A maker of household clothes dryers needs a dryer timer: a motor-driven program switch behind one knob on the control panel. The user turns the knob clockwise to a cycle, lets go, and presses a separate start button. The timer then runs down, cuts the heat early so that the load cools, and stops the drum and itself. A setting must stay where the hand leaves it.

The dial is already printed. One turn is five hours: a timed cycle from 0 to 80 minutes, automatic cycles from 100 to 220 and from 240 to 280, and off between them. In the automatic cycles, time counts only while the thermostat has cut the heat, until shortly before the cool-down.

The knob has a 6.35 mm bore with a flat, 5.5 mm across. The panel is 0.6 to 0.8 mm steel, and its cut-outs can follow the timer. One screw should fix it. The harness ends in receptacles for 6.35 x 0.8 mm tabs (IEC 61210), with one for 4.75 x 0.8 mm. The supply is 115 V, 60 Hz. The air is warm and full of lint, and material around live parts must be flame class V-0.

This is a cheap product. The maker produces appliance switches, buys its motors, and has no moulds with side-moving parts.

| Target | Limit |
| --- | --- |
| Yearly volume | 300,000 |
| Overall size, with shaft, without the harness | 115 x 80 x 75 mm |
| Heater circuit | 25 A, 250 V |
| Drum motor circuit | 15 A, 125 V |
| Timer's own feeds | 0.25 A |
| Open gap, heater and drum contacts | at least 1 mm |
| Cool-down | at least 10 minutes |
| Torque to turn the knob | at most 0.3 N m |
| Push or side pull on the shaft | 50 N |
| Shaft in front of the panel | at least 14 mm |
| Live metal to the earthed mounting | at least 2.5 mm |

# The design

## What five hours a turn does to a 25 A contact

The dial moves 1.2 degrees a minute. On a cam of 20 mm radius that is 0.42 mm a minute. If a contact opened down a 3 mm ramp, it would take 3 / 0.42 = 7 minutes, and would heat and arc as it crept apart. So the heater and drum contacts must snap open, while the motor creeps.

The circuits need four switches. Line to heater and line to drum motor carry the power. Two small ones choose the timer motor's return: straight to neutral, or through the thermostat. All four must follow one cam, and the hand must be able to turn that cam without forcing the motor's gears round.

## The motor goes behind the cam

A bought gear motor is about 46 mm across its gearbox and 18 mm deep. Beside a 54 mm cam wheel it would make a case about 104 mm long. The mounting needs another 26 mm, which breaks the 115 mm limit. Behind the case, the depth is 18 + 30.5 + 0.8 + 18 = 67.3 mm from motor to shaft tip, and the wiring brings it to 67.8 mm. That fits.

The motor gives 2.2 turns an hour, so the cam needs a reduction of 11. One gear pair with a 12-tooth pinion would need 132 teeth, or 106 mm at module 0.8. Two stages do it: 11 to 22 teeth at module 0.6, then 12 to 66 at module 0.8. The large wheel lies flat above the cam. The nylon transfer pinion and the motor's nylon pinion both run against polyester wheels, so that like plastics do not mesh.

## Four tracks from a mould that only opens

Tracks of equal radius, each with its own lobes, would trap the mould. I step them instead, at 20, 18, 16 and 14 mm, with lobes 1.8 mm high on the two power tracks and 1.6 mm on the others. The valley of each track, for example 18.2 mm, is then wider than the lobe below it, and one half of the mould draws off all four.

Each power lobe ends in a drop that is undercut by 35 degrees. The undercut lies in the track's outline, along the mould's pull, so it needs no slide. The follower shoe has the same undercut, and falls free without sliding down a face.

## Blades that switch without a separate spring

Each moving contact sits on a leaf spring of 0.4 mm bronze. A lobe lifts the power wing against a second sprung leaf and raises that leaf 0.8 mm off its post. The leaf's bending gives the contact force, 1.1 to 1.4 N. When the shoe falls 1.8 mm, the contact, further out on the wing, moves 1.8 x 30.9 / 21.9 = 2.5 mm. Less the 0.8 mm, a rigid wing would open about 1.7 mm. With the wing's own bending I expect about 1.6 mm.

The strip is a high-conductivity bronze, 48% IACS. The heater's wing is 9 mm wide and 31 mm long from root to contact, or 0.31 milliohm, and loses 0.31 x 25² / 1000 = 0.2 W. Ordinary phosphor bronze, at about 15%, would lose three times that.

The control wings carry 0.25 A and need no snap. They close on rigid brass arms by their own spring, and a lobe lifts a bent V in the wing to open them.

## Letting the hand overrule the motor

A toothed clutch would hold the dial only in steps, so I use friction. The cam wheel is free on the cam's hub, and a wave washer presses it on the cam's rim. The stock 20 x 28 x 0.3 washer, 1.8 mm high when free, sits in a 1.1 mm gap and gives about 30 N. Friction acts at the rim (about 18 mm radius) and at the washer (12 mm). At a coefficient of 0.2 the clutch slips at 0.2 x 30 x (18 + 12) = 180 N mm, or 0.18 N m. I estimate the cam's drag at 0.065 N m between ramps, so the clutch has a margin of nearly three there. Clutch and tracks run dry, since grease could reach the friction faces.

The drops cannot be climbed backward, so the dial turns clockwise only. A pawl moulded with the case clicks over 24 ratchet teeth under the tracks. A tooth passes two minutes before each drum drop. The drum lobe's undercut is 1.8 x tan 35° = 1.3 mm deep, worth 3.0 minutes, so the pawl should catch before the shoe meets the lobe.

## Case, plate and shaft

The case is flame-retardant, glass-filled polyester with 2 mm walls, from a mould that parts at the rim. Terminals press between ribs and come out through slots in the floor, where they are staked.

The plate is 0.8 mm zinc-plated steel, stamped. Two hooks twist into the panel, two domes carry it, and one screw through an ear locks the timer and earths the plate. The motor's steel can stands on plastic pillars, which do not earth it. It is ordered with a 6.35 x 0.8 mm earth tab, and the harness needs a lead from there to the panel. Fixing the timer by screws alone would take more than the one allowed. Both cover screws are sunk, because a 2 mm head on the flat plate would stand above the 1.6 mm domes and hold the panel off.

The shaft is glass-filled nylon in a steel bush. With 50 N sideways near its tip, 12.6 mm above the bush, the stress at the start of the flat is 630 N mm / 20 mm³ = 31 MPa. The sharp corner there may double that, and warm, moist nylon is weaker, so it needs a radius.

Terminals, blades and washers come from progressive dies, which 300,000 a year pays for. Motor, contacts, rivets, screws, wave washer, shims and receptacles are bought.

## Assembly from the open side

Contacts and shoes go on the blades, and the blades are riveted to their terminals. The transfer wheel stands in the case floor. The terminals press in beside it, and their feet are staked from behind. The transfer pinion plugs into its wheel. Shaft, clutch, cam wheel and cam are joined by one screw and lowered in as a unit, turned to off, where every follower faces a valley. Bevels on the shoes and the ratchet take up the springs' preload. Then come the plate with its bush, two screws, the motor, its leads and the label.

## Check against the brief

- **Volume:** all made parts suit moulds and dies. Cavities, assembly time and cost for 300,000 a year are still to be worked out.
- **Size:** met, 102 x 72 x 68 mm.
- **25 A and 15 A:** to be tested. The contacts are rated for 25 A. The line carries both currents, up to 25 + 15 = 40 A, which is more than one such tab is usually rated for. Terminal B therefore has a second tab, on its staked washer, and each carries about 40 / 2 = 20 A. The harness needs a second line lead for it. A heating test in the dryer's warm air must show how evenly they share through the staked joint, and what one bears if the other slips off. As 40 A is above its usual rating, both receptacles must lock on.
- **0.25 A feeds:** met, with contacts rated for 6 A.
- **Open gap:** met, about 1.6 mm nominal. With valleys 1.6 mm deep, as on the control tracks, a shoe that stands 0.3 mm too far out would leave 0.9 mm. Both power tracks have valleys 0.2 mm deeper: 0.9 + 0.2 x 30.9 / 21.9 = 1.2 mm.
- **Cool-down:** 12 minutes, but by estimate only about 10.7 with the shoes' tolerances against it. A tolerance sum must show that 10 is kept.
- **Knob torque:** 0.18 + 0.065 = 0.25 N m over most of the dial. Missed on the ramps out of off, where I expect 0.30 to 0.35 N m. They must be longer, but off has only 20 minutes for them, so the clutch must also press less. But the drag there is up to 0.35 − 0.18 = 0.17 N m, and the motor may have to climb the end of the drum's ramp, so the ramps come first; a torque test must set both.
- **Setting:** held by 0.18 N m against less than that 0.17 N m, part of which is friction. The lighter clutch must hold it too.
- **50 N on the shaft:** not shown until the flat's corner is rounded. The warm shaft, the bush's grip in the thin plate and the case floor are to be tested.
- **Shaft reach:** met, 18 − 1.6 − 0.8 = 15.6 mm in front of the thickest panel.
- **Knob fit:** a 6.35 mm shaft, which the mould's draft narrows to 6.13 mm near its tip, in a 6.35 mm bore; the tolerances are still to be set.
- **Harness:** met, with tabs of 6.35 x 0.8 mm and, at S, 4.75 x 0.8 mm.
- **Live metal:** met. The nearest to the plate, the leaf's web at terminal C, is 4.5 mm below it. The receptacle at C is about 3 mm from the earthed can.
- **Flame class:** met by every part that we mould. The bought motor's small pinion stands inside the case and would miss it in acetal, so it is ordered in V-0 nylon.
- **Dial:** met in its length, 60 x 11 / 2.2 = 300 minutes a turn, and in the automatic cycles, whose straight return stays open until 5 minutes before the cool-down. Missed at the end of each off, where the heater contact shuts 8 minutes early and the drum contact 5, and both touch about 3 minutes sooner. Their ramps must end later, but the longer they are, the sooner the contacts touch, and the buyer must say how early is acceptable. Missed too in the timed cycle, where the timer motor runs before the start button is pressed. Its feed must leave C for a point live only while the drum runs, and the dryer's wiring must show where that is.

Some weak spots remain. With all tolerances one way, the heater contact may press with 2.2 N, and a shoe may meet its lobe before the pawl catches. The torque test must cover the first, and the ratchet's teeth be moved for the second. The hooks leave 0.6 mm, so an 0.8 mm panel springs them, and that fit must be tried. There is no gasket; the plate lying on the rim keeps out most of the lint, not all. If lint fouls the contacts in a trial, the rim needs one.

Not yet in the model that follows, and all holding up its release:

- cam ramps, with the buyer's answer, and the lighter clutch
- the timer motor's feed
- the radius at the shaft's flat
- the new places of the ratchet's teeth

design.py (build123d, millimetres) builds the pieces and their assembly, and ends with product, the parts list, where each made piece names the folder of its shop programs. Its other words: bodies: what moves as one, the first standing still; joins: how the copies of a body hold; joints: a tree, each at 0 in the pose drawn; holds_by: the pair that keeps a setting, or hand, or load; flexible: thin and springy; stops: copies that meet at the end of a range; couples: gears, screws, belts and cables; followers: pushed along until they touch; cables: drawn only; order: each copy with the way it comes from, and how far; show: about six seconds of the product at work; stands: false if it is held, hung or bolted down; mounted: what a wall, door or bench holds; set: formed after fitting; part_of: the larger machine; limbs: a latch, tab or flap that bends as part of its piece; yearly: how many are made in a year; spec: the ratings, loads, sizes and flows of such a product. Part 1 of 2:

FILE: design.py
"""Electromechanical clothes dryer timer: a gear motor turns a stepped cam, through a slip clutch, past four leaf switches."""
from functools import cache
from math import acos, atan2, cos, degrees, radians, sin, sqrt, tan
from typing import NamedTuple

from build123d import *

# The shaft stands on the z axis; heights count from the back of the case.

# Case
CASE_W, CASE_FRONT, CASE_REAR, CASE_H = 72, -41, 34.5, 30.5
WALL, CORNER_R, DRAFT, PIN_DRAFT = 2, 2.5, 1, 0.5
LEDGE_X, LEDGE_Y, LEDGE_SLOPES = -26, -29, (-7.5, -2.5, 13, 17.5)  # the ledge that climbs under terminals A, B and C
BAND_YS, BAND_W, BAND_DEEP, BACK_R = (-12, 11), 8.5, 0.2, 0.6  # two sunken bands run up that side
STEP_WALL = 0.8  # share of the wall's thickness at a ledge's step
PAD_AT, PAD_W, PAD_L, PAD_H = (-16.5, -34.3), 15, 11, 1
SCREW_D, SCREW_HEAD, SCREW_L, LONG_SCREW_L, PILOT_D, SCREW_HOLE, BOSS_D, BOSS_CORE_D = 2.5, 5, 8, 10, 2.1, 2.8, 5.6, 2.6
DIMPLE_AT, POCKET_AT = (0, -38), (17.5, 29.5)  # the two plate screws
SOCKET_H, POST_D, POST_BACK = 4, 3, 2  # cam bearing, and the posts that locate the mating contacts
RIB_T, RIB_L, RIB_H, RIB_PINCH = 1.4, 3.6, 10, 0.04  # each terminal is pressed in between two pairs of ribs
LABEL_X, LABEL_Z, LABEL_W, LABEL_H, LABEL_R, LABEL_T = 1.7, 15.3, 62, 21, 3, 0.1
PLAY, END_PLAY, KEY_PLAY = 0.2, 0.5, 0.15  # of moulded journals, of the spindles between floor and plate, and of the cam's key
LEAD_IN = 0.5  # on journals and keys

# Mounting plate. A screw through its ear locks and earths it on the dryer's panel, and the dryer's supply is fused
PLATE_T, PLATE_R, PLATE_FRONT, PLATE_REAR = 0.8, 0.4, -47.3, 38
PLATE_TOP = CASE_H + PLATE_T
STEP_X, NOTCH_X, NOTCH_Y, RELIEF = -9.2, 12, -40, 1
EAR_X, EAR_W, EAR_Y, EAR_HOLE_Y, EAR_HOLE_D, LUG_W, LUG_H = 27.3, 7.4, -57, -49.8, 4, 2.4, 1.8
DOME_X, DOME_D, DOME_H = 24, 6.6, 1.6
COLLAR_D, COLLAR_H = 11, 1.8
POCKET_R, POCKET_FLOOR_R, POCKET_DEEP = 6.7, 4.2, 4
SCREW_SUNK, DIMPLE_FLOOR_R, DIMPLE_HOLE = 0.3, 1.8, 3.4
PILOT_ENDS = [PLATE_TOP - reach - 1 for reach in (SCREW_SUNK + LONG_SCREW_L, POCKET_DEEP + SCREW_L)]
PANEL_GAP = 0.6  # between the domes' tops and the hooks' undersides: it grips a panel of 0.6 to 0.8
HOOK_H, JOG, LIP_ROOT, LIP_SKEW = DOME_H + PANEL_GAP + PLATE_T, 2 * PLATE_R + PLATE_T, 0.8, 27
HOOKS = [(0, -PLATE_FRONT, -8.5, 6, 14, 9.3, 2), (180, PLATE_REAR, -7.3, 8, 14, 3.8, 0.5)]  # turn, edge, heel, web, length, width, taper
BUSH_D, BUSH_BORE, BUSH_H, BUSH_FLANGE_D, BUSH_FLANGE_T = COLLAR_D - 2 * PLATE_T, 6.6, 2.9, 13, 0.8

# Shaft: 1/4 inch knob seat, 5.5 across the flat
SHAFT_D, SHAFT_FLAT, SHAFT_OUT, TIP_D, TIP_L, TIP_HOLE_D, FLAT_TURN = 6.35, 5.5, 18, 4.8, 2.5, 1.5, -60
SHAFT_FOOT, SHAFT_CORE_L, FLANGE_T = 19, 22, 1.8
FLANGE_Z = CASE_H - BUSH_FLANGE_T - END_PLAY - FLANGE_T

# Clutch: a wave washer, 1.8 high when free, presses with 30 N between two DIN 988 shim rings, which set its gap.
# Clutch and tracks run dry, with no grease in the case. It slips at about 0.18 N m, nearly three times the cam's drag
WAVE_OD, WAVE_ID, WAVE_T, WAVE_H, SHIM_ID, SHIM_T, CLUTCH_SEAT = 28, 20.3, 0.3, 1.1, 20, 0.2, 0.5
CLUTCH_Z = FLANGE_Z - WAVE_H - 2 * SHIM_T

# Gears: 22/11 x 66/12 = 11, so 2.2 turns an hour of the motor turn the cam once in 300 minutes
MOTOR_RPH, FINE, COARSE, SHIFT, BACKLASH = 2.2, 0.6, 0.8, 0.3, 0.15
MOTOR_TEETH, TRANSFER_TEETH, PINION_TEETH, WHEEL_TEETH = 11, 22, 12, 66
RATIO = TRANSFER_TEETH / MOTOR_TEETH * WHEEL_TEETH / PINION_TEETH
PINION_WAY, MOTOR_WAY = 254, 40  # from the shaft to the pinion, and from there to the motor
WEB, WHEEL_W, TRANSFER_W, PINION_W = 1.5, 3, 3, 6.8
ARBOR_D, ARBOR_KEY_D, ARBOR_FLATS, ARBOR_PLAY, ARBOR_OUT, TRANSFER_JOURNAL_D = 4, 3.6, 2.3, 0.05, 0.5, 6
TRANSFER_Z, WHEEL_Z = WALL + PLAY, CLUTCH_Z - CLUTCH_SEAT - WEB

# Cam: four tracks, each smaller than the one above. A power lobe ends in an undercut drop, so the dial turns clockwise only
TRACK_R, TRACK_STEP, TRACK_H, LOBE, RAMP, UNDERCUT = 20, 2, 3.6, 1.6, 3, 35
POWER_LOBE = 1.8  # the power tracks' valleys are deeper, for the contacts' open gap
WING_LIFT = 1  # of a control wing by its lobe
HUB_D, JOURNAL_D, JOURNAL_BORE = 10, 9, 6
TURN_MINUTES = round(60 * RATIO / MOTOR_RPH)
TIMED, AUTOMATIC, COOL_DOWN, OFF = (0, 80), [(100, 220), (240, 280)], 12, 20  # minutes on the dial
READY, HEATER_AHEAD = 5, 3  # minutes by which the drum's wing is off its ramp before a cycle starts, and the heater's before the drum's
ENDS = [end for _, end in (TIMED, *AUTOMATIC)]
SET_AT = ENDS[-1] + 2  # the dial stands at off, where every follower faces a valley

# No-back: a pawl that is part of the case clicks over a ratchet under the tracks
RATCHET_R, TOOTH_H, TOOTH_BACK, TOOTH_LEAN = 12.2, 1, 10, 0.6  # the back and the face of a tooth span so many degrees
PAWL_WAY, PAWL_T, PAWL_H, PAWL_PRELOAD, PAWL_ROOT_R, WINDOW_W = 105, 1.2, 5, 0.2, 0.8, 4.6
BACK_PLAY, HEATER_BACK_PLAY = 2, 0.8  # minutes that the dial can be turned back from a drop; the heater's shoe falls toward its lobe and has less room

# Terminals: IEC 61210 quick-connect tabs, 6.35 x 0.8 (4.75 x 0.8 at S)
TAB_T, TAB_W, TAB_L, TAB_HOLE_D, TAB_HOLE_AT, TAB_CHAMFER = 0.8, 6.35, 8.2, 1.7, 4.3, 1
SMALL_TAB_W, SMALL_HOLE_D, SMALL_HOLE_AT = 4.75, 1.4, 3.2
TAB_X, TAB_PITCH, B_Y, T_Y = 31, 21.3, 5.2, -1.5
SHOULDER, STAKE_L, STAKE_OUT, SEAT, KNEE, EDGE_R, BEND_K = 1.3, 1.5, 0.7, 1, 2.2, 0.4, 0.43
WASHER_L, WASHER_W, WASHER_TAB_AT, SLOT_PLAY = 13, 7, 7.5, 0.1
TAB_OUT = TAB_T + STAKE_L + TAB_L
RIVET_D, RIVET_HEAD, RIVET_HEAD_H, RIVET_HEIGHTS, RIVET_EDGE = 2, 3.5, 1.2, (7.5, 15), 3

# Blades and leaves. The strip is the high-conductivity bronze: at 25 A the heater's wing and leaf lose 0.4 W
STRIP = "C50500 (CuSn1.25), spring temper, 48% IACS"
BLADE_T, BEND_R, ROOT, WING_GAP = 0.4, 1, 4.5, 0.8
FOOT_L, FOOT_H, LEAF_LIFT = 7.5, 2, 0.8  # a leaf's foot rests on its post until the wing lifts it off
LEAF_PRELOAD = 1  # degrees that a leaf is bent past its post: about 1.3 N on a closed power contact

# Follower shoes, staked to the power wings
SHOE_T, SHOE_LAND, SHOE_UP, SHOE_DOWN, SHOE_CHAMFER = 1, 0.8, 2.4, 2, 1
STUD_XS, STUD_D, STUD_HEAD, STUD_HEAD_H, STUD_EDGE = (-3.3, 0.3), 1.6, 2.6, 0.6, 1.5

# Gear motor and flag receptacles (bought), out of reach behind the panel
GEARBOX_AT, GEARBOX_D, GEARBOX_TIP_D, GEARBOX_H, COVER_T, SPIGOT_D = (0, 9), 46, 15.5, 9.5, 0.8, 8.4
CAN_AT, CAN_D, MOTOR_H, MOTOR_EARS = (-1, 0), 35, 18, [(-21, -9), (22, 27)]
OUTLET_WAY, OUTLET_R, OUTLET_W, OUTLET_L, LEAD_D, LEAD_Z = 240, 21, 14, 7, 2.2, -14
FLAG_T, FLAG_H, FLAG_ROLL_W, FLAG_PINCH, FLAG_GRIP, FLAG_DROP, DETENT_H = 0.4, 3, 2.9, 0.04, 7.2, 6.5, 0.35
BARREL_D, BARREL_L, BARREL_END, LEAD_GRIP_AT, LEAD_GRIP_L = 2.6, 4.5, 2, 5.5, 2
BARREL_Y = TAB_T / 2 - LEAD_D / 2

UP = (Align.CENTER, Align.CENTER, Align.MIN)
DOWN = (Align.CENTER, Align.CENTER, Align.MAX)


def polar(length, angle):
    return Vector(length * cos(radians(angle)), length * sin(radians(angle)))


def bearing(vector):
    return degrees(atan2(vector.Y, vector.X))


def dial(minute):
    """Degrees that the cam turns from where it stands to this minute."""
    return 360 * (minute - SET_AT) / TURN_MINUTES


PAWL_TIP = polar(RATCHET_R - TOOTH_H, PAWL_WAY) - (0, PAWL_PRELOAD)
PINION_AT = polar(COARSE * (PINION_TEETH + WHEEL_TEETH) / 2, PINION_WAY)
MOTOR_AT = PINION_AT + polar(FINE * (MOTOR_TEETH + TRANSFER_TEETH) / 2, MOTOR_WAY)


class Terminal(NamedTuple):
    """A brass strip that stands in a slot of the case's floor."""
    x: float
    y: float
    seat: float  # height of the case's back where it comes out
    facing: float  # the way into the case
    jaw: float = WALL  # height of the ribs on its inner side
    tab: float = TAB_W
    hole: tuple = (TAB_HOLE_AT, TAB_HOLE_D)
    washer: float = TAB_T
    out: float = TAB_OUT

    @property
    def neck(self):
        return self.tab + 2 * SHOULDER

    @property
    def plane(self):
        """The strip lies on this plane with its y upward."""
        return Plane(Vector(self.x, self.y, self.seat) - polar(TAB_T / 2, self.facing), polar(1, self.facing + 90), polar(1, self.facing))

    def root(self, side):
        """Where a blade that is riveted to it bends away."""
        at = self.plane.from_local_coords((side * ROOT, 0, TAB_T + BLADE_T / 2))
        return Vector(at.X, at.Y)


A = Terminal(-TAB_X, B_Y - TAB_PITCH, 4, 0)
B = Terminal(-TAB_X, B_Y, 5, 0)
C = Terminal(-TAB_X, B_Y + TAB_PITCH, 7, 0)
T = Terminal(TAB_X, T_Y, 0, 180)
X = Terminal(TAB_X, T_Y + TAB_PITCH, 0, 180, 3.5)
S = Terminal(16.3, -26.3, 0, 90, 7, SMALL_TAB_W, (SMALL_HOLE_AT, SMALL_HOLE_D), 0, 11.3)


class Contact(NamedTuple):
    """A silver contact rivet, and the wing that suits it."""
    d: float
    h: float
    shank: float
    shank_l: float
    dome: float
    wing_w: float
    nose: float  # depth of the follower: a shoe on a power wing, a bent V on a control wing
    reach: float  # from the follower to the contact
    preload: float  # degrees that the wing is bent past its innermost place


POWER, CONTROL = Contact(6, 1.5, 3, 3, 15, 9, 3, 9, 1), Contact(3, 1, 1.5, 2, 6, 4, 5.5, 9, 3)


class Switch(NamedTuple):
    """One wing of a blade, sprung toward the cam. A lobe lifts a power wing against a leaf outside it; at the lobe's end its shoe
    falls free, and the contacts snap 1.6 mm apart. A control wing lies on a rigid arm inside it until a lobe lifts it off."""
    common: Terminal
    fixed: Terminal
    side: int  # the edge of the common terminal that the wing leaves by
    track: int  # from the top
    contact: Contact
    breaks: list  # the minutes at which it opens, and at which it is shut again
    arm: tuple = ()  # a rigid arm passes under the wing: edge that it leaves by, first bend, lower and upper height

    @property
    def radius(self):
        return TRACK_R - self.track * TRACK_STEP

    @property
    def height(self):
        return WHEEL_Z - self.track * TRACK_H - WING_GAP - self.contact.wing_w / 2

    @property
    def root(self):
        return self.common.root(self.side)

    @property
    def leaf_root(self):
        return self.fixed.root(-self.side)

    @property
    def tangent(self):
        """Distance of the closed wing from the shaft."""
        rounding = (BEND_R + BLADE_T / 2) * (sqrt(2) - 1)
        return self.radius + self.contact.nose + BLADE_T / 2 - (rounding + WING_LIFT if self.arm else 0)

    @property
    def span(self):
        return sqrt(self.root.length ** 2 - self.tangent ** 2)

    @property
    def way(self):
        """From the shaft to the follower."""
        return bearing(self.root) - self.side * degrees(acos(self.tangent / self.root.length))

    @property
    def swing(self):
        """Degrees outward from closed to open."""
        return degrees((WING_LIFT if self.arm else -POWER_LOBE) / self.span)

    @property
    def stands(self):
        """The swing that it has as the dial is set."""
        return self.swing if any((SET_AT - start) % TURN_MINUTES < end - start for start, end in self.breaks) else 0

    @property
    def leaf_swing(self):
        """Degrees that the closed wing lifts the leaf off its post."""
        return degrees(LEAF_LIFT / (self.mate() - self.leaf_root).dot(polar(1, self.way - 90 * self.side)))

    @property
    def post(self):
        """Place and top of the post inside the arm or the leaf's foot."""
        if self.arm:
            return self.mate(-POST_BACK, (TAB_T + POST_D) / 2) + (0, 0, self.arm[3])
        return self.mate(-POST_BACK, (BLADE_T + POST_D) / 2) + (0, 0, self.height - self.contact.wing_w / 2 - WING_GAP)

    @property
    def studs(self):
        """Height of the shoe's studs."""
        return self.height + self.contact.wing_w / 2 - SHOE_DOWN

    def wing(self, along, inward=0):
        """A point of the closed wing, counted from the follower."""
        return polar(self.tangent - inward, self.way) + polar(along, self.way - 90 * self.side)

    def mate(self, along=0, inward=0):
        """A point of the last leg of the arm, or of the leaf on its post, counted from the contact."""
        between = BLADE_T / 2 + 2 * self.contact.h
        return self.wing(self.contact.reach + along, inward + (between + TAB_T / 2 if self.arm else LEAF_LIFT - between - BLADE_T / 2))

    def elbow(self, start, heading):
        """Where that leg begins."""
        return Vector(Axis(start, polar(1, heading)).intersect(Plane(self.mate(), z_dir=polar(1, self.way))))


# B feeds the drum motor at C and the heater at A. Both are shut by hand as the dial leaves off, the heater first and with no current:
# its other leg runs through the drum motor's centrifugal switch, and that motor waits for the start button. The timer motor lies
# between C and T: it returns through X in the timed cycle, up to each start and from just before each cool-down, and through S and
# the thermostat in the automatic cycles
DRUM = Switch(B, C, 1, 0, POWER, [(end, end + OFF - READY) for end in ENDS])
HEATER = Switch(B, A, -1, 1, POWER, [(end - COOL_DOWN, end + OFF - READY - HEATER_AHEAD) for end in ENDS])
SENSING = Switch(T, S, 1, 2, CONTROL, [(TIMED[0] - OFF / 2, TIMED[1] + OFF / 2)], (1, 62, 6.2, 9.3))
TIMING = Switch(T, X, -1, 3, CONTROL, [(start - READY / 2, end - COOL_DOWN - READY) for start, end in AUTOMATIC], (1, 90, 2, 5.7))
SWITCHES = {"drum": DRUM, "heater": HEATER, "sensing": SENSING, "timing": TIMING}


# Sketch and sheet-metal features

def rounded(corners):
    """A face from its corners, (x, y) or (x, y, radius)."""
    face = Face(Wire.make_polygon([corner[:2] for corner in corners]))
    for corner in corners:
        if len(corner) == 3:
            face = face.fillet_2d(corner[2], [face.vertices().sort_by_distance(corner[:2])[0]])
    return face if face.normal_at().Z > 0 else -face


def mirrored(corners):
    return [(-x, *rest) for x, *rest in reversed(corners)]


def d_section(d, flat):
    return Face(Wire.make_circle(d / 2)) - Pos(flat, 0) * Face.make_rect(d, d)


def gear(module, teeth, shift):
    """Involute teeth of 20 degrees; the first points along x."""
    pitch, pressure = module * teeth / 2, radians(20)
    base, root, tip = pitch * cos(pressure), pitch + module * (shift - 1.25), pitch + module * (shift + 1)

    def flank(r, side):
        roll = acos(min(1, base / r))
        half = 90 / teeth + degrees((2 * shift * tan(pressure) - BACKLASH / 2) / teeth + tan(pressure) - pressure - tan(roll) + roll)
        return polar(r, side * half)

    low, edges = max(root, base), []
    for side in (-1, 1):
        edges.append(Edge.make_three_point_arc(*(flank(r, side) for r in (low, (low + tip) / 2, tip))))
        if root < base:
            edges.append(Edge.make_line(flank(root, side), flank(base, side)))
    edges.append(Edge.make_three_point_arc(flank(tip, -1), (tip, 0), flank(tip, 1)))
    edges.append(Edge.make_three_point_arc(flank(root, 1), polar(root, 180 / teeth), flank(root, -1).rotate(Axis.Z, 360 / teeth)))
    face = Face(Wire([edge.rotate(Axis.Z, 360 * n / teeth) for n in range(teeth) for edge in edges]))
    return face if face.normal_at().Z > 0 else -face


def meshed(way, turn, teeth, mate_teeth):
    """How a gear is turned that lies this way from a gear of `teeth` with this turn."""
    return way + 180 + (180 + (way - turn) * teeth) / mate_teeth


class Flat(NamedTuple):
    """A stamping before it is bent. Holes are (x, y, d); bends are (x, angle) and run along y."""
    t: float
    outline: list
    holes: list
    bends: list = []
    slot: tuple = ()

    def allowance(self, angle):
        return radians(abs(angle)) * (BEND_R + BEND_K * self.t)

    def hinge(self, x, angle):
        """Where a bend starts and ends in the flat, and the axis that it wraps round."""
        side = 1 if x > 0 else -1
        start, end = (x + side * way * self.allowance(angle) / 2 for way in (-1, 1))
        return start, end, Axis((start, 0, self.t + BEND_R if angle > 0 else -BEND_R), (0, -side * angle, 0))


def unroll(route, t):
    """The bends along a strip's middle line, given in its plane's coordinates from x = 0, and the flat x of its end."""
    side, length, bends = (1 if route[1].X > 0 else -1), (route[1] - route[0]).length, []
    for before, corner, after in zip(route, route[1:], route[2:]):
        angle = side * (corner - before).get_signed_angle(after - corner, Vector(0, -1, 0))
        saved = 2 * (BEND_R + t / 2) * tan(radians(abs(angle) / 2)) - radians(abs(angle)) * (BEND_R + BEND_K * t)
        bends.append((side * (length - saved / 2), angle))
        length += (after - corner).length - saved
    return bends, side * length


def stamping(flat):
    with BuildPart() as piece:
        with BuildSketch():
            add(rounded(flat.outline))
            for x, y, d in flat.holes:
                with Locations((x, y)):
                    Circle(d / 2, mode=Mode.SUBTRACT)
            if flat.slot:
                Rectangle(*flat.slot, mode=Mode.SUBTRACT)
        extrude(amount=flat.t)
        for x, angle in sorted(flat.bends, key=lambda bend: -abs(bend[0])):
            start, end, axis = flat.hinge(x, angle)
            flap = split(piece.part, Plane((end, 0, 0), z_dir=(x, 0, 0)), mode=Mode.PRIVATE)
            split(bisect_by=Plane((start, 0, 0), z_dir=(-x, 0, 0)))
            revolve(piece.faces().sort_by(Axis((0, 0, 0), (x, 0, 0)))[-1], axis, abs(angle))
            add(flap.translate((start - end, 0, 0)).rotate(axis, abs(angle)))
    return piece.part


# Mounting plate

def underside(section, depth):
    """A section of the plate's top face, moved `depth` into the metal."""
    points, moved = [Vector(corner[:2]) for corner in section], []
    downs = [(b - a).normalized().rotate(Axis.Z, -90) for a, b in zip(points, points[1:])]
    for point, corner, a, b in zip(points, section, downs[:1] + downs, downs + downs[-1:]):
        point += (a + b) * depth / (1 + a.dot(b))
        moved.append((point.X, point.Y, *(r + (depth if a.cross(b).Z > 0 else -depth) for r in corner[2:])))
    return moved


def form_section(section, depth, close_at):
    moved = underside(section, depth)
    return rounded(moved + [(moved[-1][0], close_at), (moved[0][0], close_at)])

@cache
def plate_form(depth, reach=45):
    """All that lies under the formed sheet's top face (depth 0) or under its underside (depth PLATE_T)."""
    outer_r, dome_r, sink = PLATE_R + PLATE_T, (DOME_D ** 2 / 4 + DOME_H ** 2) / (2 * DOME_H), SCREW_HEAD / 2 + SCREW_SUNK
    rim = POCKET_R + 2
    pocket = form_section([(0, -POCKET_DEEP), (POCKET_FLOOR_R, -POCKET_DEEP, 1), (POCKET_R, 0, 1.5), (rim, 0)], depth, 1)

    def jog(height, length):
        return form_section([(-1, 0), (PLATE_R, 0, PLATE_R), (PLATE_R, height, outer_r), (length - depth, height)], depth, -2)

    with BuildPart() as form:
        with Locations((0, 0, -depth)):
            Box(2 * reach, 3 * reach, reach, align=DOWN)
        # Domes, collar, the dimple for the front screw and the pocket for the rear one
        with Locations((-DOME_X, 0, DOME_H - dome_r), (DOME_X, 0, DOME_H - dome_r)):
            Sphere(dome_r - depth)
        fillet(form.edges(Select.NEW).filter_by(GeomType.CIRCLE).filter_by(Plane.XY), PLATE_R + depth)
        collar = [(0, COLLAR_H + outer_r), (COLLAR_D / 2, COLLAR_H + outer_r, outer_r), (COLLAR_D / 2, 0, PLATE_R), (COLLAR_D / 2 + 1, 0)]
        revolve(Plane.XZ * form_section(collar, depth, -2), Axis.Z)
        dimple = [(0, DIMPLE_FLOOR_R - sink), (DIMPLE_FLOOR_R, DIMPLE_FLOOR_R - sink, PLATE_R / 2), (sink, 0, 1.5), (sink + 2, 0)]
        revolve(Pos(DIMPLE_AT) * (Plane.XZ * form_section(dimple, depth, 1)), Axis(DIMPLE_AT, (0, 0, 1)), mode=Mode.SUBTRACT)
        revolve(Pos(POCKET_AT) * (Plane.XZ * pocket), Axis(POCKET_AT, (0, 0, -1)), 180, mode=Mode.SUBTRACT)
        for turn in (0, 180):
            extrude(Location(POCKET_AT, turn) * (Plane.XZ * pocket), reach, (0, 1, 0), mode=Mode.SUBTRACT)
        # The hooks that twist into the dryer's panel, and the lug that finds the ear's place on it
        for turn, edge, heel, _, length, width, _ in HOOKS:
            place = Rot(0, 0, turn) * Plane((heel - 1 + depth, -edge, 0), (0, -1, 0), (-1, 0, 0)).location
            extrude(place * jog(HOOK_H, JOG + width + 2), -(length + 2 - 2 * depth))
            # The lead-in lip: the whole leading edge is turned up by 45 degrees
            toe = Rot(0, 0, turn) * Pos(heel + length, -edge - JOG, HOOK_H)
            lip = form_section([(-2, 0), (0, 0, PLATE_R), (width, width)], depth, -2)
            ramp = extrude(toe * Pos(-LIP_ROOT, 0) * Rot(0, 0, -LIP_SKEW) * (Plane.XZ * lip), 2 * width, both=True, mode=Mode.PRIVATE)
            room = Box(length, width + 2 - 2 * depth, reach, align=(Align.MAX, Align.MAX, Align.CENTER), mode=Mode.PRIVATE)
            add(ramp & toe * Pos(1 - depth, PLATE_T - depth) * room)
        lug = Plane((EAR_X - LUG_W / 2 - PLATE_T + depth, EAR_Y + RELIEF, 0), (0, -1, 0), (-1, 0, 0))
        extrude(lug * jog(LUG_H + outer_r, 4), -(LUG_W + 2 * PLATE_T - 2 * depth))
    return form.part


def plate_outline():
    """Counter-clockwise from the front left corner: front hook, notch, ear with its lug, rear hook."""
    half, r = CASE_W / 2, PLATE_R
    hooks = []
    for turn, edge, heel, web, length, width, taper in HOOKS:
        corners = [(heel - RELIEF, -edge, r), (heel - RELIEF, RELIEF - edge, r), (heel, RELIEF - edge, r), (heel, -edge - JOG - width, 1.5),
                   (heel + length - taper, -edge - JOG - width, 1), (heel + length, -edge - JOG, r), (heel + web, -edge - JOG, r), (heel + web, -edge, r)]
        hooks.append([(-x, -y, radius) if turn else (x, y, radius) for x, y, radius in corners])
    lug = [(LUG_W / 2, EAR_Y - r), (LUG_W / 2, EAR_Y + RELIEF, r), (LUG_W / 2 + RELIEF, EAR_Y + RELIEF, r), (LUG_W / 2 + RELIEF, EAR_Y, r), (EAR_W / 2, EAR_Y, 1)]
    return [(-half, PLATE_FRONT, CORNER_R), *hooks[0], (NOTCH_X, PLATE_FRONT, 1), (NOTCH_X, NOTCH_Y, r), (EAR_X - EAR_W / 2, NOTCH_Y, r),
            *[(EAR_X + x, *rest) for x, *rest in mirrored(lug) + lug], (half, NOTCH_Y, CORNER_R), (half, PLATE_REAR, CORNER_R), *hooks[1],
            (STEP_X, PLATE_REAR, 1), (STEP_X, CASE_REAR, r), (-half, CASE_REAR, CORNER_R)]


PLATE_HOLES = [(PINION_AT.X, PINION_AT.Y, 0, ARBOR_D + PLAY), (*DIMPLE_AT, -1, DIMPLE_HOLE),
               (*POCKET_AT, -POCKET_DEEP, SCREW_HOLE), (EAR_X, EAR_HOLE_Y, 0, EAR_HOLE_D)]  # x, y, z, diameter


def make_plate():
    with BuildPart() as plate:
        add(plate_form(0))
        add(plate_form(PLATE_T), mode=Mode.SUBTRACT)
        with BuildSketch():
            add(rounded(plate_outline()))
            for x, y, _, d in PLATE_HOLES:
                with Locations((x, y)):
                    Circle(d / 2, mode=Mode.SUBTRACT)
        extrude(amount=2 * POCKET_DEEP, both=True, mode=Mode.INTERSECT)
        with Locations((0, 0, COLLAR_H)):
            Cylinder(COLLAR_D, COLLAR_H, align=UP, mode=Mode.SUBTRACT)
        with Locations((EAR_X, EAR_Y, LUG_H)):
            Box(EAR_W, EAR_W, LUG_H, align=UP, mode=Mode.SUBTRACT)
    return plate.part


def bush_section():
    """z = 0 is the plate's underside."""
    # The collar grips a knurl whose crests stand 0.3 over its bore; drawn plain
    bore, outer, top = BUSH_BORE / 2, BUSH_D / 2 + 0.03, PLATE_T + BUSH_H
    return [(bore, -BUSH_FLANGE_T), (BUSH_FLANGE_D / 2, -BUSH_FLANGE_T, 0.3), (BUSH_FLANGE_D / 2, 0, 0.3), (outer, 0, 0.4), (outer, top, 0.6), (bore, top, 0.4)]


def make_bush():
    with BuildPart() as bush:
        with BuildSketch(Plane.XZ):
            add(rounded(bush_section()))
        revolve(axis=Axis.Z)
    return bush.part


# Case

def tub(inset):
    """The case's outer body, or, set in by the wall, its room."""
    with BuildPart() as body:
        with BuildSketch(Plane.XY.offset(CASE_H)):
            with Locations((0, (CASE_FRONT + CASE_REAR) / 2)):
                RectangleRounded(CASE_W - 2 * inset, CASE_REAR - CASE_FRONT - 2 * inset, CORNER_R - inset / 2)
        extrude(amount=inset - CASE_H, taper=DRAFT)
        fillet(body.edges().group_by(Axis.Z)[0], BACK_R)
        with BuildSketch():
            with Locations((LEDGE_X + inset, LEDGE_Y - inset * STEP_WALL)):
                Rectangle(CASE_W, CASE_W, align=(Align.MAX, Align.MIN))
        ledge = extrude(amount=CASE_H, taper=DRAFT, mode=Mode.PRIVATE)
        climb = [(y, terminal.seat + inset) for y, terminal in zip((-CASE_W, *LEDGE_SLOPES, CASE_W), (A, A, B, B, C, C))]
        add(ledge & extrude(Plane.YZ * rounded([*climb, (CASE_W, 0), (-CASE_W, 0)]), -CASE_W, mode=Mode.PRIVATE), mode=Mode.SUBTRACT)
        if not inset:
            with Locations([Location((-CASE_W / 2, y, CASE_H), (0, -DRAFT, 0)) for y in BAND_YS]):
                Box(2 * BAND_DEEP, BAND_W, 2 * CASE_H, mode=Mode.SUBTRACT)
    return body.part


def pawl_window():
    """The opening in the floor through which the pawl's underside is moulded; the motor covers it."""
    root, tip = LEDGE_X + WALL + PLAY, PAWL_TIP.X + 1
    return Pos((root + tip) / 2, PAWL_TIP.Y + PAWL_T) * Box(tip - root, WINDOW_W, WALL, align=UP)


def make_case():
    with BuildPart() as case:
        add(tub(0))
        add(tub(WALL), mode=Mode.SUBTRACT)
        with BuildSketch():
            with Locations(PAD_AT):
                Rectangle(PAD_W, PAD_L)
        extrude(amount=-PAD_H, taper=DRAFT)
        # Bosses for the plate screws, joined to the walls; the rim gives way to the plate's dimple and pocket
        for (x, y), wall, tip in zip((DIMPLE_AT, POCKET_AT), (CASE_FRONT + WEB, CASE_REAR - WEB), PILOT_ENDS):
            inward = 1 if y < 0 else -1
            with BuildSketch(Plane.XY.offset(CASE_H)):
                add(rounded([(x - BOSS_D / 2, wall), (x + BOSS_D / 2, wall),
                             *[(x + side * BOSS_D / 2, y + inward * BOSS_D / 2, BOSS_D / 2 - 0.3) for side in (1, -1)]]))
            extrude(amount=WALL / 2 - CASE_H, taper=-PIN_DRAFT)
            with BuildSketch(Plane.XY.offset(tip)):
                with Locations((x, y)):
                    Circle(PILOT_D / 2 - 0.05)
            extrude(amount=CASE_H - tip, taper=-PIN_DRAFT, mode=Mode.SUBTRACT)
            with BuildSketch():
                with Locations((x, y)):
                    Circle(BOSS_CORE_D / 2)  # cored from the back
            extrude(amount=tip - WALL, taper=PIN_DRAFT, mode=Mode.SUBTRACT)
        add(Pos(0, 0, PLATE_TOP) * plate_form(PLATE_T), mode=Mode.INTERSECT)
        # Bearings, posts for the mating contacts, and the terminals' ribs and slots
        with BuildSketch(Plane.XY.offset(WALL)):
            Circle(JOURNAL_D / 2 + WALL)
            Circle((JOURNAL_D + PLAY) / 2, mode=Mode.SUBTRACT)
        extrude(amount=SOCKET_H, taper=PIN_DRAFT)
        chamfer(case.edges(Select.LAST).group_by(Axis.Z)[-1].sort_by(SortBy.LENGTH)[0], LEAD_IN)
        for switch in SWITCHES.values():
            with BuildSketch(Plane(switch.post)):
                Circle(POST_D / 2)
            extrude(amount=WALL - switch.post.Z, taper=-PIN_DRAFT)
        for terminal in (A, B, C, T, X, S):
            with Locations(terminal.plane.location * Pos(0, WALL / 2, TAB_T / 2)):
                Box(terminal.neck + SLOT_PLAY, WALL, TAB_T + 2 * SLOT_PLAY, mode=Mode.SUBTRACT)
            for side, height in ((-1, RIB_H), (1, terminal.jaw)):
                with BuildSketch(Plane((terminal.x, terminal.y, terminal.seat), x_dir=terminal.plane.z_dir)):
                    with Locations([(side * ((TAB_T + RIB_L) / 2 - RIB_PINCH), edge * (terminal.neck / 2 - RIB_T)) for edge in (-1, 1)]):
                        Rectangle(RIB_L, RIB_T)
                extrude(amount=WALL + height, taper=PIN_DRAFT)
        # The pawl grows out of the ledge's wall, and is drawn as moulded, into the ratchet by its preload
        with BuildSketch(Plane.XY.offset(WALL)):
            root, back = LEDGE_X + WALL / 2, PAWL_TIP + polar(PAWL_T / sin(radians(PAWL_WAY)), PAWL_WAY)
            Polygon((root, PAWL_TIP.Y), PAWL_TIP, back, (root, back.Y), align=None)
        extrude(amount=PAWL_H, taper=PIN_DRAFT)
        fillet(case.edges(Select.NEW).filter_by(Axis.Z, tolerance=2 * DRAFT), PAWL_ROOT_R)
        add(pawl_window(), mode=Mode.SUBTRACT)
        for at, d in ((PINION_AT, TRANSFER_JOURNAL_D), (MOTOR_AT, SPIGOT_D)):
            with Locations(at):
                Cylinder((d + PLAY) / 2, 2 * WALL, mode=Mode.SUBTRACT)
        # Pillars for the motor's ears
        with BuildSketch():
            with Locations(MOTOR_EARS):
                Circle(BOSS_D / 2 + 0.2)
                Circle(PILOT_D / 2 - 0.05, mode=Mode.SUBTRACT)
        extrude(amount=-GEARBOX_H, taper=PIN_DRAFT)
    return case.part


def make_label():
    with BuildPart() as label:
        with BuildSketch():
            RectangleRounded(LABEL_W, LABEL_H, LABEL_R)
        extrude(amount=LABEL_T)
    return label.part


# Shaft, cam and gears, drawn at their heights in the case

def make_shaft():
    # Cored from both ends. Its knob seat tapers by the mould's draft
    r, top, seat = SHAFT_D / 2, PLATE_TOP + SHAFT_OUT, PLATE_TOP + BUSH_H
    slope, flange_top = tan(radians(PIN_DRAFT)), FLANGE_Z + FLANGE_T
    ring, ring_end = (SHIM_ID - KEY_PLAY) / 2, CLUTCH_Z - PLAY  # centres the clutch's washers
    with BuildPart() as shaft:
        with BuildSketch(Plane.XZ):
            add(rounded([(PILOT_D / 2 + 0.05, SHAFT_FOOT), (r - slope * (FLANGE_Z - SHAFT_FOOT), SHAFT_FOOT), (r, FLANGE_Z),
                         (ring - WEB, FLANGE_Z, 0.5), (ring - WEB, ring_end), (ring, ring_end, 0.3), (ring, FLANGE_Z), (WAVE_OD / 2, FLANGE_Z),
                         (WAVE_OD / 2, flange_top), (r, flange_top), (r, seat), (r - slope * (top - TIP_L - seat), top - TIP_L, 4), (TIP_D / 2, top, 0.4),
                         (TIP_HOLE_D / 2, top), (TIP_HOLE_D / 2 - 0.05, top - 2 * TIP_L), (0, top - 2 * TIP_L), (0, SHAFT_FOOT + SHAFT_CORE_L),
                         (PILOT_D / 2 + 0.05 - slope * SHAFT_CORE_L, SHAFT_FOOT + SHAFT_CORE_L)]))
        revolve(axis=Axis.Z)
        flat = SHAFT_FLAT - r
        with BuildSketch(Plane.XZ):
            Polygon((flat, seat), (SHAFT_D, seat), (SHAFT_D, top), (flat - 0.7, top), (flat - slope * (top - TIP_L - seat), top - TIP_L), align=None)
            Polygon((flat, FLANGE_Z), (flat - slope * (FLANGE_Z - SHAFT_FOOT), SHAFT_FOOT), (SHAFT_D, SHAFT_FOOT), (SHAFT_D, FLANGE_Z),
                    align=None)  # keys the cam
        extrude(amount=SHAFT_D / 2 - 0.5, both=True, mode=Mode.SUBTRACT)
    return shaft.part


def track(switch):
    """A track's outline. A control wing acts part way along a ramp; a power wing falls as its shoe's edge passes the lobe's."""
    lobe = LOBE if switch.arm else POWER_LOBE
    high, low = switch.radius, switch.radius - lobe
    ramp, undercut, land = (degrees(length / (high - lobe / 2)) for length in (RAMP * lobe / LOBE, lobe * tan(radians(UNDERCUT)), SHOE_LAND))
    idle, corners = ramp * (1 - WING_LIFT / LOBE), []
    for minutes in switch.breaks:
        opens, shut = (switch.way + dial(minute) for minute in minutes)
        if switch.arm:
            corners += [(low, opens - idle), (high, opens - idle + ramp), (high, shut + idle - ramp), (low, shut + idle)]
        else:
            corners += [(high, opens), (low, opens - undercut), (low, shut + land - ramp), (high, shut + land)]
    with BuildSketch() as outline:
        with BuildLine():
            for (r0, a0), (r1, a1) in zip(corners, corners[1:] + [(corners[0][0], corners[0][1] + 360)]):
                ThreePointArc(polar(r0, a0), polar((r0 + r1) / 2, (a0 + a1) / 2), polar(r1, a1))
        make_face()
    return outline.sketch


def ratchet():
    """Teeth one cool-down apart, counted back from each cycle's end, so that the pawl clicks just before every drop."""
    clicks = [minute for last, end in zip((ENDS[-1] - TURN_MINUTES, *ENDS), ENDS) for minute in range(end, last + COOL_DOWN - 1, -COOL_DOWN)]
    seats = [minute - (HEATER_BACK_PLAY if minute + COOL_DOWN in ENDS else BACK_PLAY) for minute in sorted(clicks)]
    tooth = (RATCHET_R - TOOTH_H, -TOOTH_BACK), (RATCHET_R, -TOOTH_LEAN), (RATCHET_R - TOOTH_H, 0)
    return Face(Wire.make_polygon([polar(r, PAWL_WAY + dial(minute) + turn) for minute in seats for r, turn in tooth]))


def make_cam():
    # A stepped cup with a hub that is keyed and screwed to the shaft, a ratchet, and a journal for the case's floor
    bottom, hub_top = WHEEL_Z - len(SWITCHES) * TRACK_H, FLANGE_Z - END_PLAY
    rim_r, floor_r = DRUM.radius - POWER_LOBE - WALL, TIMING.radius - LOBE - WALL
    skirt_r, skirt_z = RATCHET_R - TOOTH_H - WEB, WALL + END_PLAY
    with BuildPart() as cam:
        for switch in SWITCHES.values():
            top = Plane.XY.offset(WHEEL_Z - switch.track * TRACK_H)
            extrude(top * track(switch), -TRACK_H)
            draft(cam.faces(Select.LAST).filter_by(GeomType.CYLINDER), top, -PIN_DRAFT)
        # The ratchet's skirt; its bevelled edge pushes the pawl aside as the cam goes in
        extrude(Pos(0, 0, bottom) * ratchet(), skirt_z - bottom, taper=PIN_DRAFT)
        with BuildSketch(Plane.XZ):
            Polygon((0, skirt_z), (skirt_r, skirt_z), (skirt_r - 0.15, bottom), (0, bottom), align=None)
            Polygon((PAWL_TIP.length - LEAD_IN, skirt_z), (RATCHET_R + PLAY, skirt_z), (RATCHET_R + PLAY, skirt_z + WEB), align=None)
        revolve(axis=Axis.Z, mode=Mode.SUBTRACT)
        with BuildSketch(Plane.XZ):
            add(rounded([(HUB_D / 2, WHEEL_Z), (HUB_D / 2 + 0.15, bottom + WALL, 0.8), (floor_r, bottom + WALL, 1), (rim_r, WHEEL_Z)]))
        revolve(axis=Axis.Z, mode=Mode.SUBTRACT)
        with BuildSketch(Plane.XZ):
            add(rounded([(0, WALL), (JOURNAL_D / 2, WALL, LEAD_IN), (JOURNAL_D / 2 + 0.1, bottom, 0.5), (HUB_D / 2 + 0.5, bottom),
                         (HUB_D / 2, bottom + 1), (HUB_D / 2, hub_top), (0, hub_top)]))
        revolve(axis=Axis.Z)
        with BuildSketch(Plane.XY.offset(hub_top)):
            add(d_section(SHAFT_D + KEY_PLAY, SHAFT_FLAT + KEY_PLAY), rotation=FLAT_TURN)
        extrude(amount=SHAFT_FOOT - hub_top, taper=PIN_DRAFT, mode=Mode.SUBTRACT)
        with BuildSketch(Plane.XY.offset(WALL)):
            Circle(JOURNAL_BORE / 2)
        extrude(amount=SHAFT_FOOT - 2 * WALL, taper=PIN_DRAFT, mode=Mode.SUBTRACT)
        with Locations((0, 0, SHAFT_FOOT)):
            Cylinder(SCREW_HOLE / 2, WALL, align=DOWN, mode=Mode.SUBTRACT)
    return cam.part


def make_cam_wheel():
    # Free on the cam's hub; the wave washer bears on its raised seat and presses it on the cam's rim
    hub, rim, seat = HUB_D / 2 + WEB, COARSE * WHEEL_TEETH / 2 - 2 * WEB, WEB + CLUTCH_SEAT
    inner, outer = SHIM_ID / 2 + PLAY, WAVE_OD / 2 + PLAY
    with BuildPart() as wheel:
        extrude(gear(COARSE, WHEEL_TEETH, -SHIFT), WHEEL_W)
        with BuildSketch(Plane.XZ):
            add(rounded([(hub, WHEEL_W), (hub, WEB, 0.5), (inner, WEB, PLAY), (inner, seat), (outer, seat), (outer, WEB, PLAY),
                         (rim, WEB, 0.5), (rim + 0.05, WHEEL_W)]))
        revolve(axis=Axis.Z, mode=Mode.SUBTRACT)
        Hole((HUB_D + PLAY) / 2)
    return wheel.part


def make_transfer_pinion():
    # Its upper journal ends just proud of the plate
    top, key_top = CASE_H - END_PLAY, TRANSFER_Z + TRANSFER_W
    with BuildPart() as pinion:
        extrude(Pos(0, 0, top) * gear(COARSE, PINION_TEETH, SHIFT), -PINION_W)
        with BuildSketch(Plane.XY.offset(top - PINION_W)):
            Circle(ARBOR_D / 2 + 1.1)
        extrude(amount=PINION_W - WEB, taper=PIN_DRAFT, mode=Mode.SUBTRACT)
        with BuildSketch(Plane.XZ):
            add(rounded([(0, PLAY), (ARBOR_KEY_D / 2, PLAY), (ARBOR_KEY_D / 2, key_top), (ARBOR_D / 2, top),
                         (ARBOR_D / 2, PLATE_TOP + ARBOR_OUT, LEAD_IN), (0, PLATE_TOP + ARBOR_OUT)]))
        revolve(axis=Axis.Z)
        with PolarLocations(ARBOR_FLATS / 2, 2):
            Box(ARBOR_D, ARBOR_D, key_top, align=(Align.MIN, Align.CENTER, Align.MIN), mode=Mode.SUBTRACT)
        chamfer(pinion.faces().sort_by(Axis.Z)[0].edges(), LEAD_IN)
    return pinion.part


def make_transfer_wheel():
    # It stands on a shoulder, with its own journal in the case's floor, and its socket holds the pinion upright
    with BuildPart() as wheel:
        extrude(gear(FINE, TRANSFER_TEETH, -SHIFT), TRANSFER_W)
        Cylinder(TRANSFER_JOURNAL_D / 2 + WEB, PLAY, align=DOWN)
        Cylinder(TRANSFER_JOURNAL_D / 2, WALL, align=DOWN)
        with BuildSketch():
            Circle((ARBOR_KEY_D + ARBOR_PLAY) / 2)
            Rectangle(ARBOR_FLATS + ARBOR_PLAY, ARBOR_D, mode=Mode.INTERSECT)
        extrude(amount=TRANSFER_W, both=True, mode=Mode.SUBTRACT)
    return wheel.part

def make_shoe(staked=True):
    # The track passes along x, under a nose that is undercut like the lobe's end. Its bevelled top rides onto the track as the cam goes in
    rise, front, back = POWER.nose - SHOE_T, STUD_XS[0] - STUD_EDGE, STUD_XS[1] + STUD_EDGE
    head_d, head_h = (STUD_HEAD, STUD_HEAD_H) if staked else (STUD_D, STUD_HEAD_H * (STUD_HEAD / STUD_D) ** 2)
    with BuildPart() as shoe:
        with BuildSketch(Plane.XY.offset(-SHOE_DOWN)):
            add(rounded([(front, 0), (front, -SHOE_T, 0.3), (-SHOE_LAND - rise, -SHOE_T, 0.5), (-SHOE_LAND, -POWER.nose, 0.5), (0, -POWER.nose),
                         (-rise * tan(radians(UNDERCUT)), -SHOE_T, PLAY), (back, -SHOE_T, 0.3), (back, 0)]))
        extrude(amount=SHOE_DOWN + SHOE_UP)
        split(bisect_by=Plane((0, -POWER.nose, SHOE_UP - SHOE_CHAMFER), z_dir=(0, 1, -1)))
        with Locations([Plane((x, BLADE_T, 0), z_dir=(0, 1, 0)) for x in STUD_XS]):
            Cylinder(STUD_D / 2, BLADE_T, align=DOWN)
            Cylinder(head_d / 2, head_h, align=UP)
    return shoe.part


# Terminals, washers and blades

def tab_tip(width, tip):
    return [(width / 2 - TAB_CHAMFER, tip, EDGE_R), (width / 2, tip + TAB_CHAMFER, EDGE_R)]


def foot(terminal, staked):
    """One side of a tab and its neck. Staking spreads the neck's shoulder over the washer."""
    half, under, tip = terminal.neck / 2, -terminal.washer, -terminal.out
    end = under - STAKE_L * (SHOULDER / (SHOULDER + STAKE_OUT) if staked else 1)
    shoulder = [(half + STAKE_OUT, end, EDGE_R), (half + STAKE_OUT, under), (half, under)] if staked else [(half, end, EDGE_R)]
    return tab_tip(terminal.tab, tip) + [(terminal.tab / 2, end, EDGE_R)] + shoulder + [(half, WALL)], (0, tip + terminal.hole[0], terminal.hole[1])


def upright_flat(staked=True):
    side, hole = foot(B, staked)
    edge = B.neck / 2 + SEAT - PLAY  # clears the rear wall at C
    side += [(edge, WALL), (edge, RIVET_HEIGHTS[1] + RIVET_EDGE, 1)]
    return Flat(TAB_T, side + mirrored(side), [hole] + [(0, up, RIVET_D + SLOT_PLAY) for up in RIVET_HEIGHTS])


def fixed_flat(switch, staked=True):
    terminal, (side, first, low, high), post = switch.fixed, switch.arm, switch.contact.d / 2 + 1
    low, high, level = (z - terminal.seat for z in (low, high, switch.height))
    edge, top = terminal.neck / 2 + SEAT, level + switch.contact.wing_w / 2
    middle, heading = Vector(terminal.x, terminal.y), terminal.facing + side * 90
    knee = middle + polar(terminal.neck / 2 + KNEE, heading)
    route = middle, knee, switch.elbow(knee, heading - side * first), switch.mate()
    bends, at = unroll([terminal.plane.to_local_coords(point) for point in route], TAB_T)
    at, (tab, hole) = abs(at), foot(terminal, staked)
    rise = [(edge - 0.5, WALL, EDGE_R), (edge - 0.5, low, EDGE_R)] if low > WALL else []
    arm = [(at + post, low, 1), (at + post, top, 1), (at - post, top, 1), (at - post, high, EDGE_R), (-edge, high, 1), (-edge, WALL, EDGE_R)]
    outline = mirrored(tab) + tab + rise + arm
    return Flat(TAB_T, outline if side > 0 else mirrored(outline), [hole, (side * at, level, switch.contact.shank + SLOT_PLAY)], bends)


def wing_point(switch, along, inward=0):
    """A point of the wing as it stands, open or closed."""
    return switch.root + (switch.wing(along, inward) - switch.root).rotate(Axis.Z, switch.side * switch.stands)


def spring_flat(terminal, arms):
    """A web that is riveted to a terminal, and its arms: (switch, the points from root to contact, height of a foot)."""
    web = [(RIVET_EDGE, RIVET_HEIGHTS[0] - RIVET_EDGE, EDGE_R), (RIVET_EDGE, RIVET_HEIGHTS[1] + RIVET_EDGE + 1, EDGE_R)]
    sides, bends, holes = {True: web, False: web}, [], [(0, up, RIVET_D + SLOT_PLAY) for up in RIVET_HEIGHTS]
    for switch, points, foot_h in arms:
        contact, level = switch.contact, switch.height - terminal.seat
        route = [terminal.plane.to_local_coords(point) for point in points]
        arm_bends, at = unroll([Vector(0, route[0].Y, route[0].Z)] + route, BLADE_T)
        tip, low, high = abs(at) + contact.d / 2 + 0.5, level - contact.wing_w / 2, level + contact.wing_w / 2
        step = [(tip - FOOT_L, low, EDGE_R), (tip - FOOT_L, low - foot_h, EDGE_R)] if foot_h else []
        sides[at > 0] = [web[0], (RIVET_EDGE, low, EDGE_R), *step, (tip, low - foot_h, 1), (tip, high, 1), (RIVET_EDGE, high, EDGE_R), web[1]]
        bends += arm_bends
        holes.append((at, level, contact.shank + SLOT_PLAY))
        if contact is POWER and terminal is switch.common:
            holes += [(at - switch.side * contact.reach + x, switch.studs - terminal.seat, STUD_D + SLOT_PLAY) for x in STUD_XS]
    return Flat(BLADE_T, sides[True] + mirrored(sides[False]), holes, bends)


def blade_flat(*switches):
    contact = switches[0].contact
    vee = [(-contact.nose, 0), (0, contact.nose), (contact.nose, 0)] if contact is CONTROL else []
    shape = *vee, (contact.reach, 0)
    return spring_flat(switches[0].common, [(switch, [switch.root, *(wing_point(switch, *at) for at in shape)], 0) for switch in switches])


def leaf_flat(switch):
    points = switch.leaf_root, switch.elbow(switch.leaf_root, switch.fixed.facing), switch.mate()
    return spring_flat(switch.fixed, [(switch, points, FOOT_H)])


def washer_flat(tabbed):
    half, wide, slot = WASHER_L / 2, WASHER_W / 2, (B.neck + SLOT_PLAY, TAB_T + SLOT_PLAY)
    if not tabbed:
        return Flat(TAB_T, [(half, -wide, 1), (half, wide, 1), (-half, wide, 1), (-half, -wide, 1)], [], slot=slot)
    bends, tip = unroll([Vector(0, 0, 0), Vector(WASHER_TAB_AT, 0, 0), Vector(WASHER_TAB_AT, 0, TAB_OUT - TAB_T / 2)], TAB_T)
    side = [(tip - y, x, r) for x, y, r in tab_tip(TAB_W, 0)] + [(tip - TAB_L + EDGE_R, TAB_W / 2), (tip - TAB_L, wide), (-half, wide, 1)]
    return Flat(TAB_T, side + [(x, -y, *r) for x, y, *r in reversed(side)], [(tip - TAB_HOLE_AT, 0, TAB_HOLE_D)], bends, slot)


def make_upright_terminal():
    return stamping(upright_flat())


def make_fixed_terminal(switch):
    return stamping(fixed_flat(switch))


def make_blade(*switches):
    return stamping(blade_flat(*switches))


def make_leaf(switch):
    return stamping(leaf_flat(switch))


def make_washer(tabbed):
    return stamping(washer_flat(tabbed))


# Bought parts

def make_contact(size, grip):
    with BuildPart() as contact:
        Cylinder(size.d / 2, size.h, align=UP)
        with Locations((0, 0, size.h - size.dome)):
            Sphere(size.dome, rotation=(90, 0, 0), mode=Mode.INTERSECT)
        Cylinder(size.shank / 2, grip, align=DOWN)
        with Locations((0, 0, -grip)):
            Cylinder(1.5 * size.shank / 2, (size.shank_l - grip) / 1.5 ** 2, align=DOWN)  # the shank, headed over
    return contact.part


def make_rivet():
    grip, head = TAB_T + BLADE_T, RIVET_HEAD / 2
    dome = (head ** 2 + RIVET_HEAD_H ** 2) / (2 * RIVET_HEAD_H)
    with BuildPart() as rivet:
        with BuildSketch(Plane.XZ):
            with BuildLine():
                RadiusArc((0, RIVET_HEAD_H), (head, 0), dome)
                Polyline((head, 0), (RIVET_D / 2, 0), (RIVET_D / 2, -grip), (head, -grip))
                RadiusArc((head, -grip), (0, -grip - RIVET_HEAD_H), dome)
                Line((0, -grip - RIVET_HEAD_H), (0, RIVET_HEAD_H))
            make_face()
        revolve(axis=Axis.Z)
    return rivet.part


def make_screw(length, countersunk=False):
    r, head = SCREW_D / 2, SCREW_HEAD / 2
    top = 0 if countersunk else 2
    crown = [(r, r - head), (head, 0)] if countersunk else [(r, 0), (head - 0.1, 0), (head - 0.1, top, 1)]
    with BuildPart() as screw:
        with BuildSketch(Plane.XZ):
            add(rounded([(0, -length), (r / 5, -length), (r, 2 - length), *crown, (0, top)]))
        revolve(axis=Axis.Z)
        for plane in (Plane.XZ, Plane.YZ):
            with BuildSketch(plane):
                Polygon((-1.5, top), (-0.4, top - 1.3), (0.4, top - 1.3), (1.5, top), align=None)
            extrude(amount=0.3, both=True, mode=Mode.SUBTRACT)
    return screw.part


def make_wave_washer():
    wave = (WAVE_H - WAVE_T) / 2
    edges = [Edge.make_spline([polar(d / 2, a) + (0, 0, wave + wave * cos(radians(3 * a))) for a in range(0, 360, 10)], periodic=True) for d in (WAVE_ID, WAVE_OD)]
    with BuildPart() as washer:
        extrude(Face.make_surface_from_curves(*edges), WAVE_T, (0, 0, 1))
    return washer.part


def make_shim_ring():
    with BuildPart() as ring:
        Cylinder(WAVE_OD / 2, SHIM_T, align=UP)
        Hole(SHIM_ID / 2)
    return ring.part


def pear(inset):
    ends = [(Vector(GEARBOX_AT), GEARBOX_D / 2 - inset), (MOTOR_AT, GEARBOX_TIP_D / 2 - inset)]
    reach = ends[0][0] - MOTOR_AT
    flank = degrees(acos((GEARBOX_TIP_D - GEARBOX_D) / 2 / reach.length))
    with BuildSketch() as outline:
        add(rounded([tuple(at + polar(r, bearing(reach) + side * flank))[:2] for side in (1, -1) for at, r in ends[::side]]))
        for at, r in ends:
            with Locations(at):
                Circle(r)
    return outline.sketch


def make_motor_gearbox():
    with BuildPart() as gearbox:
        extrude(pear(0), -GEARBOX_H)
        with BuildSketch():
            with Locations(MOTOR_EARS):
                Circle(BOSS_D / 2 + 0.5)
        extrude(amount=-GEARBOX_H, mode=Mode.SUBTRACT)
        with Locations(MOTOR_AT):
            Cylinder(SPIGOT_D / 2, WALL, align=UP)
            Cylinder(ARBOR_D / 2 + 0.05, 2 * SOCKET_H, mode=Mode.SUBTRACT)
    return gearbox.part


def make_motor_can():
    # The cover runs out into an earth tab, whose whole length stands clear of the gearbox
    tip = GEARBOX_AT[1] + GEARBOX_D / 2 + TAB_L
    tab = tab_tip(TAB_W, -tip) + [(TAB_W / 2, 0)]
    with BuildPart() as can:
        with BuildSketch(Plane.XY.offset(-GEARBOX_H)):
            add(pear(1.5))
            add(rounded(tab + mirrored(tab)), rotation=180)
            with Locations((0, tip - TAB_HOLE_AT)):
                Circle(TAB_HOLE_D / 2, mode=Mode.SUBTRACT)
            for ear in MOTOR_EARS:
                SlotCenterPoint((Vector(ear) + GEARBOX_AT) / 2, ear, BOSS_D + 1)
            with Locations(MOTOR_EARS):
                Circle(SCREW_HOLE / 2, mode=Mode.SUBTRACT)
        extrude(amount=-COVER_T)
        with Locations((*CAN_AT, -GEARBOX_H)):
            Cylinder(CAN_D / 2, MOTOR_H - GEARBOX_H, align=DOWN)
        fillet(can.edges().group_by(Axis.Z)[0], 1.2)
    return can.part


def make_motor_outlet():
    with BuildPart() as outlet:
        with Locations(Location((*CAN_AT, -MOTOR_H), OUTLET_WAY) * Pos(OUTLET_R, 0)):
            Box(OUTLET_L, OUTLET_W, MOTOR_H - GEARBOX_H - COVER_T, align=(Align.MAX, Align.CENTER, Align.MIN))
        with Locations(CAN_AT):
            Cylinder(CAN_D / 2, MOTOR_H, align=DOWN, mode=Mode.SUBTRACT)
    return outlet.part


def make_motor_pinion():
    with BuildPart() as pinion:
        extrude(Pos(0, 0, TRANSFER_Z) * gear(FINE, MOTOR_TEETH, SHIFT), TRANSFER_W)
        with Locations((0, 0, TRANSFER_Z)):
            Cylinder(ARBOR_D / 2, TRANSFER_Z + SOCKET_H - 0.05, align=DOWN)
    return pinion.part
